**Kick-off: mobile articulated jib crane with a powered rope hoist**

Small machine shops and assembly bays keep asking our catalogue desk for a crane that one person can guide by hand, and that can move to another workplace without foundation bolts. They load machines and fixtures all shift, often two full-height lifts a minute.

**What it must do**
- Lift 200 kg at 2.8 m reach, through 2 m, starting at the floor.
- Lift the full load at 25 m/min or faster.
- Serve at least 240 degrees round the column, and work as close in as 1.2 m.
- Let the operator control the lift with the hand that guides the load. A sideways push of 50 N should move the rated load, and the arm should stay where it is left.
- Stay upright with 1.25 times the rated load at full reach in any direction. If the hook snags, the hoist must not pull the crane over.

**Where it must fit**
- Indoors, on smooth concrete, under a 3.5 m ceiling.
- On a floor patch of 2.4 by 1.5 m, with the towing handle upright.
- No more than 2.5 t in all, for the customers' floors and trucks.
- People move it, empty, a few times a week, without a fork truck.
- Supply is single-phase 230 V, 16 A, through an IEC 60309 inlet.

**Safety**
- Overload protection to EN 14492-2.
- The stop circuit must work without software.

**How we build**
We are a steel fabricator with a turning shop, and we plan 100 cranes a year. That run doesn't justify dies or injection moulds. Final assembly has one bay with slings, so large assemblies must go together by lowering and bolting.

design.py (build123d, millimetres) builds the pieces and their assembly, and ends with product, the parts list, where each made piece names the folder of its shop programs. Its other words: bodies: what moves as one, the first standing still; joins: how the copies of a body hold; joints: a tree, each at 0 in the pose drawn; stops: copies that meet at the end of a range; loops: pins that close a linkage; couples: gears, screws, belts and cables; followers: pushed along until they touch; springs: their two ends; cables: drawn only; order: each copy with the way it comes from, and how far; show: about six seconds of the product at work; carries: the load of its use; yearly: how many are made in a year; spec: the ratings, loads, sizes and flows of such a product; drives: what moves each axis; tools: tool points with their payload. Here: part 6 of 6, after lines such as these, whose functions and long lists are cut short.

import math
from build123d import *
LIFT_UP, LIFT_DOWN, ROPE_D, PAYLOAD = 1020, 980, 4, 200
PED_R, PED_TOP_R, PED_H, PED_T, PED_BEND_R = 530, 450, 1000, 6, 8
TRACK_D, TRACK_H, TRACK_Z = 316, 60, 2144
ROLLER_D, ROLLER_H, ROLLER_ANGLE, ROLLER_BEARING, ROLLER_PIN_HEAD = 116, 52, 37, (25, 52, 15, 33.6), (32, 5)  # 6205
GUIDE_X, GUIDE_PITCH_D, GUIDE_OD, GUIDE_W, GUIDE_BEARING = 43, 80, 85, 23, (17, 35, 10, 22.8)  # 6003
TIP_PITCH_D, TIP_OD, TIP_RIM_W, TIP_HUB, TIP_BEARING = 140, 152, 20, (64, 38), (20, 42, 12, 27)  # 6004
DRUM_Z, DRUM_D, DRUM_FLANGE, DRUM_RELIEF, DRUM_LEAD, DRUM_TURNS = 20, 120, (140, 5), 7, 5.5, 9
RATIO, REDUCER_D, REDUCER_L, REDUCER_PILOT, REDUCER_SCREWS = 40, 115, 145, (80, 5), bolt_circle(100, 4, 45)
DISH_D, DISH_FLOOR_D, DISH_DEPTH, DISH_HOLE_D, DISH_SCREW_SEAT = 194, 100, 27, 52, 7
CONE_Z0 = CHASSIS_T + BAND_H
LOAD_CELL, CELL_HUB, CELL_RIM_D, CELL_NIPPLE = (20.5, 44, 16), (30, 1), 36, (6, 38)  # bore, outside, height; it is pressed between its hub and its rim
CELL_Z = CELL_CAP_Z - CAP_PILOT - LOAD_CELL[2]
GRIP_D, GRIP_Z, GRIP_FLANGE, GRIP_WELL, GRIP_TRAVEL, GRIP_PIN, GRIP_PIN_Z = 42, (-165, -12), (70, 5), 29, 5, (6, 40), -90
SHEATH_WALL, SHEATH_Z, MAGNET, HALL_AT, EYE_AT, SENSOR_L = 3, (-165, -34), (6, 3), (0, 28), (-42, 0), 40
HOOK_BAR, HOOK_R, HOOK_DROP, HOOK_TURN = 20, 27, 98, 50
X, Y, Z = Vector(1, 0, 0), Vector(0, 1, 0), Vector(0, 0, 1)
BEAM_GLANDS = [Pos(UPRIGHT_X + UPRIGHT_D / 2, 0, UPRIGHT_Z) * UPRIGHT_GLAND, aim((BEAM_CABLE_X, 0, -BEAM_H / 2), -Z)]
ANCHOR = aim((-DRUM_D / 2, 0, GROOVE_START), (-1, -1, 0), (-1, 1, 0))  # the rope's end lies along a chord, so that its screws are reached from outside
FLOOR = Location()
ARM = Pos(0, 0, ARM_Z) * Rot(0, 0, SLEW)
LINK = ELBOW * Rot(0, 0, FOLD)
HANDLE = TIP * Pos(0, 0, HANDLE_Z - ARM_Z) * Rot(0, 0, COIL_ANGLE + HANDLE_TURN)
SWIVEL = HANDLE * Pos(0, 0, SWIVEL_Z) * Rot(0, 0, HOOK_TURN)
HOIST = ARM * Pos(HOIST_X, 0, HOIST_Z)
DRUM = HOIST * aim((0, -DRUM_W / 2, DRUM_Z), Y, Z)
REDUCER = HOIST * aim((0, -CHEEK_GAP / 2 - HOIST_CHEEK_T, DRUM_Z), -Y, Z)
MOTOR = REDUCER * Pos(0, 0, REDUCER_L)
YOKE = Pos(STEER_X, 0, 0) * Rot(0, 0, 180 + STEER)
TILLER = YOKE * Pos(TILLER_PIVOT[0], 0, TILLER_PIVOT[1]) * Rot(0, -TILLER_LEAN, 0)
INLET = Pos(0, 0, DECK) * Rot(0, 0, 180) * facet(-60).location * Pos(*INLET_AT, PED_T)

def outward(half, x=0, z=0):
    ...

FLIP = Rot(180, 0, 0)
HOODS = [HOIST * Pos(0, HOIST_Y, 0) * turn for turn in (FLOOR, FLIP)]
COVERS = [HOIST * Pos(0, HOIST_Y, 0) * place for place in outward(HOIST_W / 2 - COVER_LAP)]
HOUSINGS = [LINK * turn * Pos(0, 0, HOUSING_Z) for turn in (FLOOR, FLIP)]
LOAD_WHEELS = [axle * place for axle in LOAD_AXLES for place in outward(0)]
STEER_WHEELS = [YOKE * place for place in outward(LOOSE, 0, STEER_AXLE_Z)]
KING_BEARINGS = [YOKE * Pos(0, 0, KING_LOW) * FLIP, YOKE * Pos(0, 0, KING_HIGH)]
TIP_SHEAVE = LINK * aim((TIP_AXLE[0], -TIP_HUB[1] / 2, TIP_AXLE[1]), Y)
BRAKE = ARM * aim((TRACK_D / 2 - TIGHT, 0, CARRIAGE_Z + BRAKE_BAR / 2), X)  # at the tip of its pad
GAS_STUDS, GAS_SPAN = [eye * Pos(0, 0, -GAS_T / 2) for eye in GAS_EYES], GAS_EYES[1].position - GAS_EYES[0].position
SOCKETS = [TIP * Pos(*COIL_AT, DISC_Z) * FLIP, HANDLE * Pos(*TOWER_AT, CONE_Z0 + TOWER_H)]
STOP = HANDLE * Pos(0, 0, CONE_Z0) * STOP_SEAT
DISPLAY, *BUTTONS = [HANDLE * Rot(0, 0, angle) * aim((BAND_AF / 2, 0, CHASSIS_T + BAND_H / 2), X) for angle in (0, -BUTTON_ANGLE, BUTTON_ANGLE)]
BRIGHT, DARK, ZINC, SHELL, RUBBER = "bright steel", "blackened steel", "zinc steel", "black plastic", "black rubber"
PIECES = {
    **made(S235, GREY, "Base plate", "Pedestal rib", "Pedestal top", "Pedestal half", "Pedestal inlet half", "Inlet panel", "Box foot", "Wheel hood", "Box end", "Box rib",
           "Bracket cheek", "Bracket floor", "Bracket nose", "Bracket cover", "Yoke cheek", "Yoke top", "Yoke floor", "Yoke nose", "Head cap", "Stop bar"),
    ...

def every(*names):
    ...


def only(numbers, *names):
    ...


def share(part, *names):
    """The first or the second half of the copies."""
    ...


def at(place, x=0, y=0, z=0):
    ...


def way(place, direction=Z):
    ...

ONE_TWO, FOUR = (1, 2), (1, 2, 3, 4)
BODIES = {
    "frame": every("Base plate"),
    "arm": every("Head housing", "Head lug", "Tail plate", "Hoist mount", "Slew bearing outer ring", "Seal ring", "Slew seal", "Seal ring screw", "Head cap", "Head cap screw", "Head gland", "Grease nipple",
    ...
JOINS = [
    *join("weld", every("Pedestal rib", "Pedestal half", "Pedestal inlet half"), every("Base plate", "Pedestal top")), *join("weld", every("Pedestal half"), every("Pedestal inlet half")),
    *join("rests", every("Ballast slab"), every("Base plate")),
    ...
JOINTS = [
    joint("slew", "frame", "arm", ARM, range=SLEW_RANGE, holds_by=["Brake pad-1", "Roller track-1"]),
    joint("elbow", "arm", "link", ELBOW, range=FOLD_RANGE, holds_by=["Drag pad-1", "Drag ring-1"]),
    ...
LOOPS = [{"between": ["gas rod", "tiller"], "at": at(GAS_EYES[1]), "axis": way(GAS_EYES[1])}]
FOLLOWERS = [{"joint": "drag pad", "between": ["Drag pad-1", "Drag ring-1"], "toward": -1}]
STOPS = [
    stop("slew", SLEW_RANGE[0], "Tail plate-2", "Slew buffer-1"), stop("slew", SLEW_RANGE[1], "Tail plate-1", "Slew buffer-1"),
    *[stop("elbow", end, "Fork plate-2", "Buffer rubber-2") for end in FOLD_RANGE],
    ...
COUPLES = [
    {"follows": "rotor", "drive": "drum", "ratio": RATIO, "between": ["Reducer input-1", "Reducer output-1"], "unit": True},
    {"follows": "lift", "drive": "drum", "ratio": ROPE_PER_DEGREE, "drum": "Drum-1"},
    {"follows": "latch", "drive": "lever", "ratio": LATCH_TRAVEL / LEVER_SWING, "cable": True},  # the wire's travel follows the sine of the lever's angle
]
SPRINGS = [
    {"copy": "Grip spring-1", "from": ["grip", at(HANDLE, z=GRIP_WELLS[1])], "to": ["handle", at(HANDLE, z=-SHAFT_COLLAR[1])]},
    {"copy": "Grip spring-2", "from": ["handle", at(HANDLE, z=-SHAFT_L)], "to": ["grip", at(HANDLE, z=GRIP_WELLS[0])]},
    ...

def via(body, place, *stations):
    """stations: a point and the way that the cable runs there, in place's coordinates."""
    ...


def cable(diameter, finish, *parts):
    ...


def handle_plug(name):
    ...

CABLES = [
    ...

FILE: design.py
    cable(3, "red plastic", via("handle", STOP, ((0, 0, -30), -Z)), via("handle", HANDLE, ((18, -22, CONE_Z0 + 36), (-0.5, -1, -0.6)), ((-8, -57, CONE_Z0 + 10), (-0.5, -1, 0))),
          via("handle", SOCKETS[1], ((2, 2, -40), Z), ((2, 2, -4), Z))),
    cable(3, RUBBER, via("handle", HANDLE, ((0, -CELL_NIPPLE[1], CELL_Z + LOAD_CELL[2] / 2), -Y), ((0, -52, CELL_Z - 8), -Z)), handle_plug("cell")),
    cable(3, RUBBER, via("handle", HANDLE, ((*HALL_AT, GRIP_Z[1] + GRIP_TRAVEL + 2 + SENSOR_L), Z), ((-14, 26, 48), (-1, -0.4, 0)), ((-30, 0, 48), -Y), ((-22, -24, 38), (0.6, -0.3, -1))), handle_plug("grip")),
    cable(3, RUBBER, via("handle", HANDLE, ((*EYE_AT, 2 - DISH_DEPTH + SENSOR_L), Z), ((-35, -14, 34), (0.5, -1, 0))), handle_plug("hand")),
    cable(3, RUBBER, via("handle", DISPLAY, ((0, 0, -30), -Z)), via("handle", HANDLE, ((32, -20, 42), (-1, -0.5, -0.4))), handle_plug("display")),
    cable(2, RUBBER, via("handle", BUTTONS[0], ((0, 0, -26), -Z)), via("handle", HANDLE, ((32, -50, 38), (-0.4, -0.7, -1))), handle_plug("right")),
    cable(2, RUBBER, via("handle", BUTTONS[1], ((0, 0, -26), -Z)), via("handle", HANDLE, ((38, 0, 36), -Y)), handle_plug("left")),
]

# ======== Order of assembly

def put(copies, place=FLOOR, direction=Z, travel=60, **words):
    return {"put": copies, "from": way(place, direction), "travel": travel, **words}


def put_each(copies, places, direction=Z, travel=60):
    return [put([copy], place, direction, travel) for copy, place in zip(copies, places)]


def route(copies, place, *moves):
    """moves: from its place outward."""
    return {"put": copies, "path": [way(place, move) for move in moves]}


def built(name, steps, place=FLOOR, direction=Z, travel=60, **words):
    """Built aside, then put in as one."""
    return [{"group": name, "steps": steps}, put([f"@{name}"], place, direction, travel, **words)]


def first(copies):
    return {"put": copies}


def with_bearings(wheel, rings, sleeve, k, place=FLOOR):
    """A wheel gets a ball bearing in each face, with a sleeve between them."""
    low, high = [only([n], f"{rings} outer ring", f"{rings} inner ring") for n in (2 * k - 1, 2 * k)]
    return [first(only([k], wheel)), put(low, place, -Z), put(only([k], sleeve), place), put(high, place)]


def clipped(pin, k, ends):
    """Each end of a pin gets its shim and its circlip."""
    return [step for name in ("shim", "circlip") for step in put_each(only((2 * k - 1, 2 * k), f"{pin} {name}"), ends, Z, 12)]


def wheel_box(k):
    return built(f"wheel box {k}", [
        first(share(k, "Box foot")), put(share(k, "Wheel hood"), travel=20), *put_each(share(k, "Box end"), [FLOOR, Rot(0, 0, 180)], X, 30), put(share(k, "Box rib"), travel=150),
        *[route([f"Axle spacer-{n}"], FLOOR, inward * 20, -Z * 80) for n, inward in ((2 * k - 1, Y), (2 * k, -Y))],
        *[put(only([n], "Load wheel", "Load wheel bearings"), FLOOR, -Z, 220) for n in (2 * k - 1, 2 * k)],
        put(share(k, "Load axle"), FLOOR, Y, 200), *clipped("Axle", k, LOAD_WHEELS[2 * k - 2:])], travel=PED_H + 120)


BASE_STEPS = [
    first(every("Base plate")), put(every("Pedestal rib")), put(every("Ballast slab"), travel=PED_H + 20), put(every("Pedestal top")),
    put(every("Pedestal half"), FLOOR, X, PED_R), put(every("Pedestal inlet half"), FLOOR, -X, PED_R),
    put(every("Bracket cheek"), FLOOR, -X), put(every("Bracket floor"), FLOOR, -X, 240), put(every("Bracket nose"), FLOOR, -X),
    put(every("Jack nut"), FLOOR, -Z), put(every("Jack nut screw"), FLOOR, -Z), put(every("Jack screw"), travel=100), put(every("Jack foot"), FLOOR, -Z),
    put(every("Foot circlip"), FLOOR, -Z, 20), put(every("Jack pad"), FLOOR, -Z),
    *wheel_box(1), *wheel_box(2), put(every("Box screw")), put(every("Handwheel")), put(every("Handwheel screw")),
    put(["Earth stud-2"], INLET), route(["Earth nut-2"], INLET, -Z * 20, Y * 120, Z * 60),
    route(every("Tilt switch"), INLET, -Z * 10, -Y * 150, Z * 80), put(every("Tilt switch screw"), INLET),
    *built("inlet", [first(every("Inlet panel")), put(every("Mains inlet"), INLET), put(every("Inlet screw"), INLET), put(every("Inlet nut"), INLET, -Z), put(every("Isolator body"), INLET, -Z),
                     put(every("Isolator knob"), INLET), put(every("Isolator screw"), INLET), put(["Earth bar-1"], INLET, -Z), put(every("Earth bar screw"), INLET), put(every("Earth bar nut"), INLET, -Z),
                     put(every("Key switch"), INLET), put(every("Key switch nut"), INLET, -Z), put(["Earth stud-1"], INLET), put(["Earth nut-1"], INLET, -Z),
                     put(every("Cable clip"), INLET, -Z), put(every("Clip screw"), INLET, -Z), put(every("Clip nut"), INLET)], INLET),
    put(every("Panel screw"), INLET),
]

STEERING_STEPS = [
    *built("steering head", [first(every("Steering head")), *[put(only([k], "King bearing cup", "King bearing cone"), KING_BEARINGS[k - 1], Z, 30) for k in ONE_TWO]], FLOOR, -Z, 90),
    put(every("Steering screw"), travel=140),
    *built("yoke", [first(every("Yoke top")), put(every("King pin")), *put_each(every("Yoke cheek"), [YOKE * place for place in outward(0)]), put(every("Yoke floor"), FLOOR, -Z), put(every("Yoke nose"), YOKE, X),
                    put(every("Yoke stud"), FLOOR, -Z, 180), route(every("Gas spring tube", "Gas spring rod"), YOKE, -Y * 20, -X * 420), put(["Stud clip-1"], GAS_STUDS[0], -Y, 180),
                    *[put(only([k], "Steering wheel", "Steering wheel bearings"), FLOOR, -Z, 150) for k in ONE_TWO], put(["Yoke pin-1"], YOKE, Y, 160),
                    *clipped("Yoke", 1, STEER_WHEELS)], FLOOR, -Z, 130),
    put(every("King washer")), put(every("King nut")), put(every("Bracket cover"), travel=20), put(every("Bracket screw")),
    {"group": "tiller", "steps": [
        first(every("Tiller stem")), put(every("Tiller loop"), TILLER, Z, 320), put(every("Loop strut"), TILLER, Y),
        *[put(copies, TILLER, -Z) for copies in (["Latch guide-1"], every("Latch cheek"), ["Latch guide-2"])], put(every("Tiller stud"), TILLER, X),
        route(every("Latch lever"), TILLER, Y * 30, Z * 20, Y * 24, X * 60), route(every("Lever spacer"), TILLER, Z * 70, -Y * 15, X * 80),
        put(every("Lever screw"), TILLER, X, 70), put(every("Lever nut"), TILLER, -X), put(every("Stem plug"), TILLER, Z, 20)]},
    route(["@tiller"], TILLER, -Y * 16, Z * 220), put(["Stud clip-2"], GAS_STUDS[1], -Y, 80),
    put(share(1, "Pin spacer"), YOKE, Z), put(["Yoke pin-2"], YOKE, Y, 160), *clipped("Yoke", 2, STEER_WHEELS),
    put(every("Latch spring"), TILLER, X), put(every("Latch washer"), TILLER, X), put(every("Latch bolt"), TILLER, -Z, 130), put(every("Latch clip"), TILLER, X),
]

SIDES = [ARM * place for place in outward(0)]
LINK_SIDES = [LINK * place for place in outward(0)]

CARRIAGE_STEPS = [
    first(every("Carriage ring")), put(every("Brake barrel")), put(every("Carriage web")), put(every("Carriage top")), put(every("Upright")), put(every("Upright cap")),
    *built("beam", [first(every("Beam")), put(every("Elbow sleeve", "Elbow post", "Drag barrel"), travel=220), put(every("Beam end"), ARM, X)], ARM, X), *put_each(every("Beam gland"), [ARM * place for place in BEAM_GLANDS]),
    put(share(2, "Elbow bearing outer ring", "Elbow bearing inner ring"), FLOOR, -Z), put(every("Elbow spacer"), travel=160), put(share(1, "Elbow bearing outer ring", "Elbow bearing inner ring")),
    *[step for k in ONE_TWO for step in built(f"roller {k}", with_bearings("Roller", "Roller bearing", "Roller sleeve", k) + put_each(share(k, "Roller spacer"), [FLIP, FLOOR], Z, 10), SIDES[k - 1], Z, 160)],
    put(every("Roller pin"), travel=100), put(every("Roller shim"), FLOOR, -Z, 12), put(every("Roller circlip"), FLOOR, -Z, 12),
    put(every("Follower stud", "Follower ring")), *[put(every(name), FLOOR, -Z) for name in ("Follower spacer", "Follower washer", "Follower nut")],
]

HEAD_STEPS = [
    first(every("Head housing")), put(every("Head lug"), ARM, X), put(every("Tail plate"), ARM, -X), put(every("Hoist mount"), ARM, -X), *put_each(every("Head gland"), SIDES),
    put(every("Slew bearing outer ring", "Slew bearing inner ring"), FLOOR, -Z, 120),
    *built("seal ring", [first(every("Seal ring")), put(every("Slew seal"), FLOOR, -Z)], FLOOR, -Z, 80), put(every("Seal ring screw"), FLOOR, -Z),
]

ARM_STEPS = [
    *built("column", [first(every("Column flange")), put(every("Column tube")), *put_each(every("Column gusset"), [Rot(0, 0, 60 * k) for k in range(6)], X), put(every("Roller track"), travel=720),
                      *built("column top", [first(every("Column cap")), put(every("Spigot", "Slew post"))])]),
    put(every("Flange washer")), put(every("Flange bolt")), put(every("Plumbing screw")), put(every("Slew buffer")),
    # The jib is bolted up on its side, on one brace plate, and is then lowered over the column. It stays in the slings while the clamp's screws draw its bearing home.
    *built("jib", [first(["Brace plate-2"]), put(every("Brace bolt"), SIDES[1], Z, 160), put(every("Tie")[:-1], SIDES[0], Z, 140),
                   *built("carriage", CARRIAGE_STEPS, SIDES[0], Z, 160), *built("head", HEAD_STEPS, ARM, -X, 150), put(["Brace plate-1"], SIDES[0]), put(every("Brace nut"), SIDES[0]),
                   *[put(every(name)[k::2], SIDES[k]) for name in ("Lug dowel", "Lug washer", "Lug screw") for k in (0, 1)]], travel=900),
    put(every("Slew clamp"), travel=100), put(every("Slew clamp screw"), travel=100),
    *built("head cap", [first(every("Head cap")), put(every("Grease nipple"))]), put(every("Head cap screw")),
    *[put(every(name), BRAKE, Z, 200) for name in ("Brake pad", "Brake spring", "Brake screw")],
    # Tape holds the drag pad in its barrel until the fork is under it; the drag screw is set last.
    put(every("Elbow thrust cage", "Elbow thrust washer")), put(every("Drag screw")), *[put(every(name), FLOOR, -Z, 160) for name in ("Drag plunger", "Drag spring", "Drag pad")],
    *built("outer link", [
        first(every("Belly strip")), put(every("Spine strip"), travel=20), put(every("Link bulkhead"), LINK, -X), *put_each(every("Web"), LINK_SIDES),
        *[step for k, end in zip(ONE_TWO, HOUSINGS) for step in built(f"fork plate {k}", [first(share(k, "Fork plate")), put(share(k, "Elbow housing"), end, -Z), put(share(k, "Housing screw"), end, -Z)], end)],
        *put_each(every("Tip cheek"), LINK_SIDES), put(every("Fork gland"), travel=15), route(every("Drag ring"), LINK, Z * 40, -X * 260), put(every("Drag ring screw")),
        put(every("Stop bar")), put(every("Stop bar screw"))], LINK, X, 320),
    *built("elbow pin", [first(every("Elbow pin")), put(every("Guide bush"), travel=90)], travel=280), put(every("Elbow washer"), FLOOR, -Z), put(every("Elbow screw"), FLOOR, -Z),
    *[put(only([k], "Buffer rubber"), FLOOR, -Z) for k in ONE_TWO],
    *built("rope guide", [first(every("Guide carrier")), put(every("Guide stud"), FLOOR, -Z, 120), put(only((5, 6), "Guide washer")),
                          *[step for k in ONE_TWO for step in built(f"guide sheave {k}", with_bearings("Guide sheave", "Guide bearing", "Guide washer", k))],
                          put(only((3, 4), "Guide washer")), put(every("Guide cap")), put(every("Guide cap washer")), put(every("Guide cap screw"), travel=80)], travel=90),
    put(every("Guide keeper screw"), LINK, -Y),
    *built("tip sheave", with_bearings("Tip sheave", "Tip bearing", "Tip sleeve", 1, TIP_SHEAVE), travel=180), put(share(2, "Pin spacer"), travel=120), put(every("Tip pin"), LINK, Y, 140),
    *clipped("Tip", 1, LINK_SIDES), put(every("Tie")[-1:], travel=120), put(every("Tip bolt"), LINK, Y, 160), put(every("Tip nut"), LINK, -Y),
    put(every("Coil disc"), FLOOR, -Z), put(every("Disc screw"), FLOOR, -Z), put(every("Fairlead"), FLOOR, -Z), put(every("Fairlead screw"), FLOOR, -Z), put(["Coil socket-1"], FLOOR, -Z),
]

HOIST_STEPS = [
    *built("hoist", [
        first(every("Gear cheek")), put(every("Reducer case", "Reducer output", "Reducer input"), REDUCER, Z, 100), put(every("Reducer screw"), REDUCER, -Z), put(every("Drum key"), travel=20),
        *built("drum", [first(every("Drum")), put(every("Driver pin"), DRUM), {"put": every("Rope wraps"), "in_place": "wound"}, put(every("Anchor screw"), DRUM * ANCHOR, X, 30)], DRUM, Z, 80),
        put(every("Drum washer"), DRUM), put(every("Drum screw"), DRUM),
        *built("keeper", [first(every("Keeper pin")), put(every("Keeper roller"), DRUM, Z, 100)], travel=120), put(["Keeper screw-1"], DRUM, -Z),
        put(every("Cheek tie"), DRUM, Z, 100), *[put(every(name)[::2], DRUM, -Z, 45) for name in ("Cheek dowel", "Cheek screw")],
        *built("bearing cheek", [first(every("Bearing cheek")), put(every("Braking resistor"), DRUM), put(every("Resistor screw"), DRUM)], DRUM),
        *[put(every(name)[1::2], DRUM) for name in ("Cheek dowel", "Cheek screw", "Keeper screw")],
        put(every("Limit switch case", "Limit switch shaft", "Limit switch lid"), DRUM), put(every("Limit switch screw"), DRUM, Z, 80),
        *built("motor", [first(every("Motor stator", "Motor rotor")), put(every("Motor key", "Brake key"), travel=100)], MOTOR), put(every("Motor screw"), MOTOR, Z, 160),
        put(every("Holding brake disc", "Holding brake magnet"), MOTOR, Z, 70), put(every("Encoder"), MOTOR), put(every("Encoder screw"), MOTOR, Z, 70),
        put(every("Hoist front"), HOIST, X), put(every("Front screw")[2:6] + every("Front screw")[8:], HOIST, X), put(every("Motor bulkhead"), MOTOR, Z, 200), put(every("Front screw")[:2], HOIST, X),
        *built("electrics", [first(every("Electrics bulkhead")), put(every("Servo drive", "Mains filter", "Contactor", "Power supply") + ["Earth bar-2"], DRUM), put(every("Unit screw"), DRUM, Z, 100),
                             put(every("Supply screw"), DRUM, -Z), put(share(1, "Board spacer"), DRUM), put(every("Control board"), DRUM),
                             put(share(1, "Board screw"), DRUM)], DRUM),
        put(every("Front screw")[6:8], HOIST, X), put(every("Hoist gland"), HOIST, X),
        *[step for k, hood in zip(ONE_TWO, HOODS) for step in built(f"hood {k}", [first(share(k, "Hoist hood")), put(share(k, "Hatch nut"), hood, -Z, 20)], hood, Z, 170)], put(every("Hood screw"), HOIST, -X),
        *[put(share(k, name), HOODS[k - 1], Z, 20) for k in ONE_TWO for name in ("Hoist hatch", "Hatch screw")]], HOIST, -X),
    put(every("Mount screw"), HOIST, X, 40), *put_each(every("Hoist cover"), COVERS, Z, 200),
    *[put(share(k, "Cover screw")[n::2], COVERS[k - 1], direction, 30) for k in ONE_TWO for n, direction in enumerate((-Y, Y))],
]

HANDLE_STEPS = [
    put(every("Coiled cable", "Coil plug"), FLOOR, -Z),
    *built("handle", [
        first(every("Load shaft")), put(every("Handle chassis")), put(every("Chassis screw")),
        put(every("Grip sensor", "Hand sensor")), put(every("Sensor nut")), put(share(2, "Board spacer")), put(every("Handle board")), put(share(2, "Board screw")),
        put(every("Cell cup")),
        *built("anchor", [first(every("Cell cap")), *put_each(every("Rod bush"), [FLIP, FLOOR]), put(every("Load cell"), FLOOR, -Z), put(every("Anchor rod"), FLOOR, -Z, 210)]), put(every("Cell cap screw")),
        *built("band", [first(every("Handle band")), *put_each(every("Display", "Mode button"), [DISPLAY, *BUTTONS]),
                        *[route([nut], place, -Z * 40, Y * 60) for nut, place in zip(every("Display nut") + share(1, "Panel nut"), [DISPLAY, *BUTTONS])]], travel=420),
        put(["Grip spring-1"], FLOOR, -Z, 200), *built("grip", [first(every("Grip")), put(every("Grip magnet"))], FLOOR, -Z, 200), put(every("Grip dowel"), HANDLE, X),
        put(every("Grip sheath"), FLOOR, -Z, 170), put(every("Handle dish"), FLOOR, -Z, 210), put(every("Dish screw"), FLOOR, -Z), put(["Grip spring-2"], FLOOR, -Z),
        *built("swivel", [first(every("Swivel cup")), put(every("Thrust housing washer", "Thrust shaft washer")), put(every("Hook"), FLOOR, -Z), put(every("Hook nut")), put(every("Hook pin"), SWIVEL, X),
                          put(every("Swivel cap")), put(every("Swivel screw"))], FLOOR, -Z),
        put(every("Swivel lock screw"), SWIVEL, X),
        *built("cone", [first(every("Handle cone")), put(every("Stop switch", "Stop mushroom"), STOP), put(["Panel nut-3"], STOP, -Z, 35), put(["Coil socket-2"]), put(["Panel nut-4"], FLOOR, -Z, 80)], travel=330),
        put(every("Cone screw"), travel=140), *built("terminal", [first(every("Rope terminal")), put(every("Terminal nut"), FLOOR, -Z)])], FLOOR, -Z, 400),
]


def moment(seconds, paid_out, slew=0, fold=0, swivel=0, grip=0):
    """The rope turns the sheaves and sets the guide; the track turns the rollers."""
    def rolled(diameter):
        return math.degrees(2 * paid_out / diameter)
    return {"seconds": seconds, "move": {"drum": rolled(DRUM_D), "slew": slew, "elbow": fold, "guide": -fold / 2, "swivel": swivel, "grip": grip, "tip sheave": rolled(TIP_PITCH_D),
                                         "guide sheave 1": -rolled(GUIDE_PITCH_D), "guide sheave 2": rolled(GUIDE_PITCH_D), **{f"roller {k}": slew * TRACK_D / ROLLER_D for k in ONE_TWO}}}


product = {
    "name": "Mobile articulated jib crane with servo rope hoist",
    "yearly": 100,
    "pieces": PIECES,
    "bodies": BODIES,
    "joins": JOINS,
    "joints": JOINTS,
    "stops": STOPS,
    "loops": LOOPS,
    "couples": COUPLES,
    "followers": FOLLOWERS,
    "springs": SPRINGS,
    # Rated: 4.8 N m through 40:1 at 91%. Peak: the wired limit for braking, 5.2 N m at the motor. The wired limit for lifting, 4.3 N m, pulls 265 kg (EN 14492-2).
    # At full reach the crane tips at 565 kg with the rope plumb, 404 at 20 degrees, 347 at 40 and 337 at the worst angle. A snag at speed can only rock it, and the tilt switch then stops the lift.
    "drives": [{"joint": "drum", "by": ["Motor stator-1", "Motor rotor-1"], "rated": 175, "peak": 189, "speed": 3000 * 6 / RATIO, "brake": True}],
    "tools": [{"on": "Hook-1", "at": at(SWIVEL, z=-HOOK_DROP - HOOK_R + HOOK_BAR / 2), "payload_kg": PAYLOAD}],
    "carries": [{"on": ["Hook-1"], "newtons": 9.81 * PAYLOAD}],
    "cables": CABLES,
    "order": BASE_STEPS + STEERING_STEPS + ARM_STEPS + HOIST_STEPS + HANDLE_STEPS,
    "show": [moment(1.2, 780, grip=-GRIP_TRAVEL), moment(1.5, -420, grip=GRIP_TRAVEL), moment(2.2, -420, slew=75, fold=150, swivel=90),
             moment(1.3, 620, slew=75, fold=150, swivel=90, grip=-GRIP_TRAVEL), moment(2.2, 0)],
    "spec": {
        "grams": 2284000,
        "volts": 230,
        "watts": 1700,
        "work": [{"drive": "drum", "by": "motor", "out": "lift", "travel": LIFT_UP + LIFT_DOWN, "newtons": 9.81 * PAYLOAD, "rated": 156000}],
    },
}
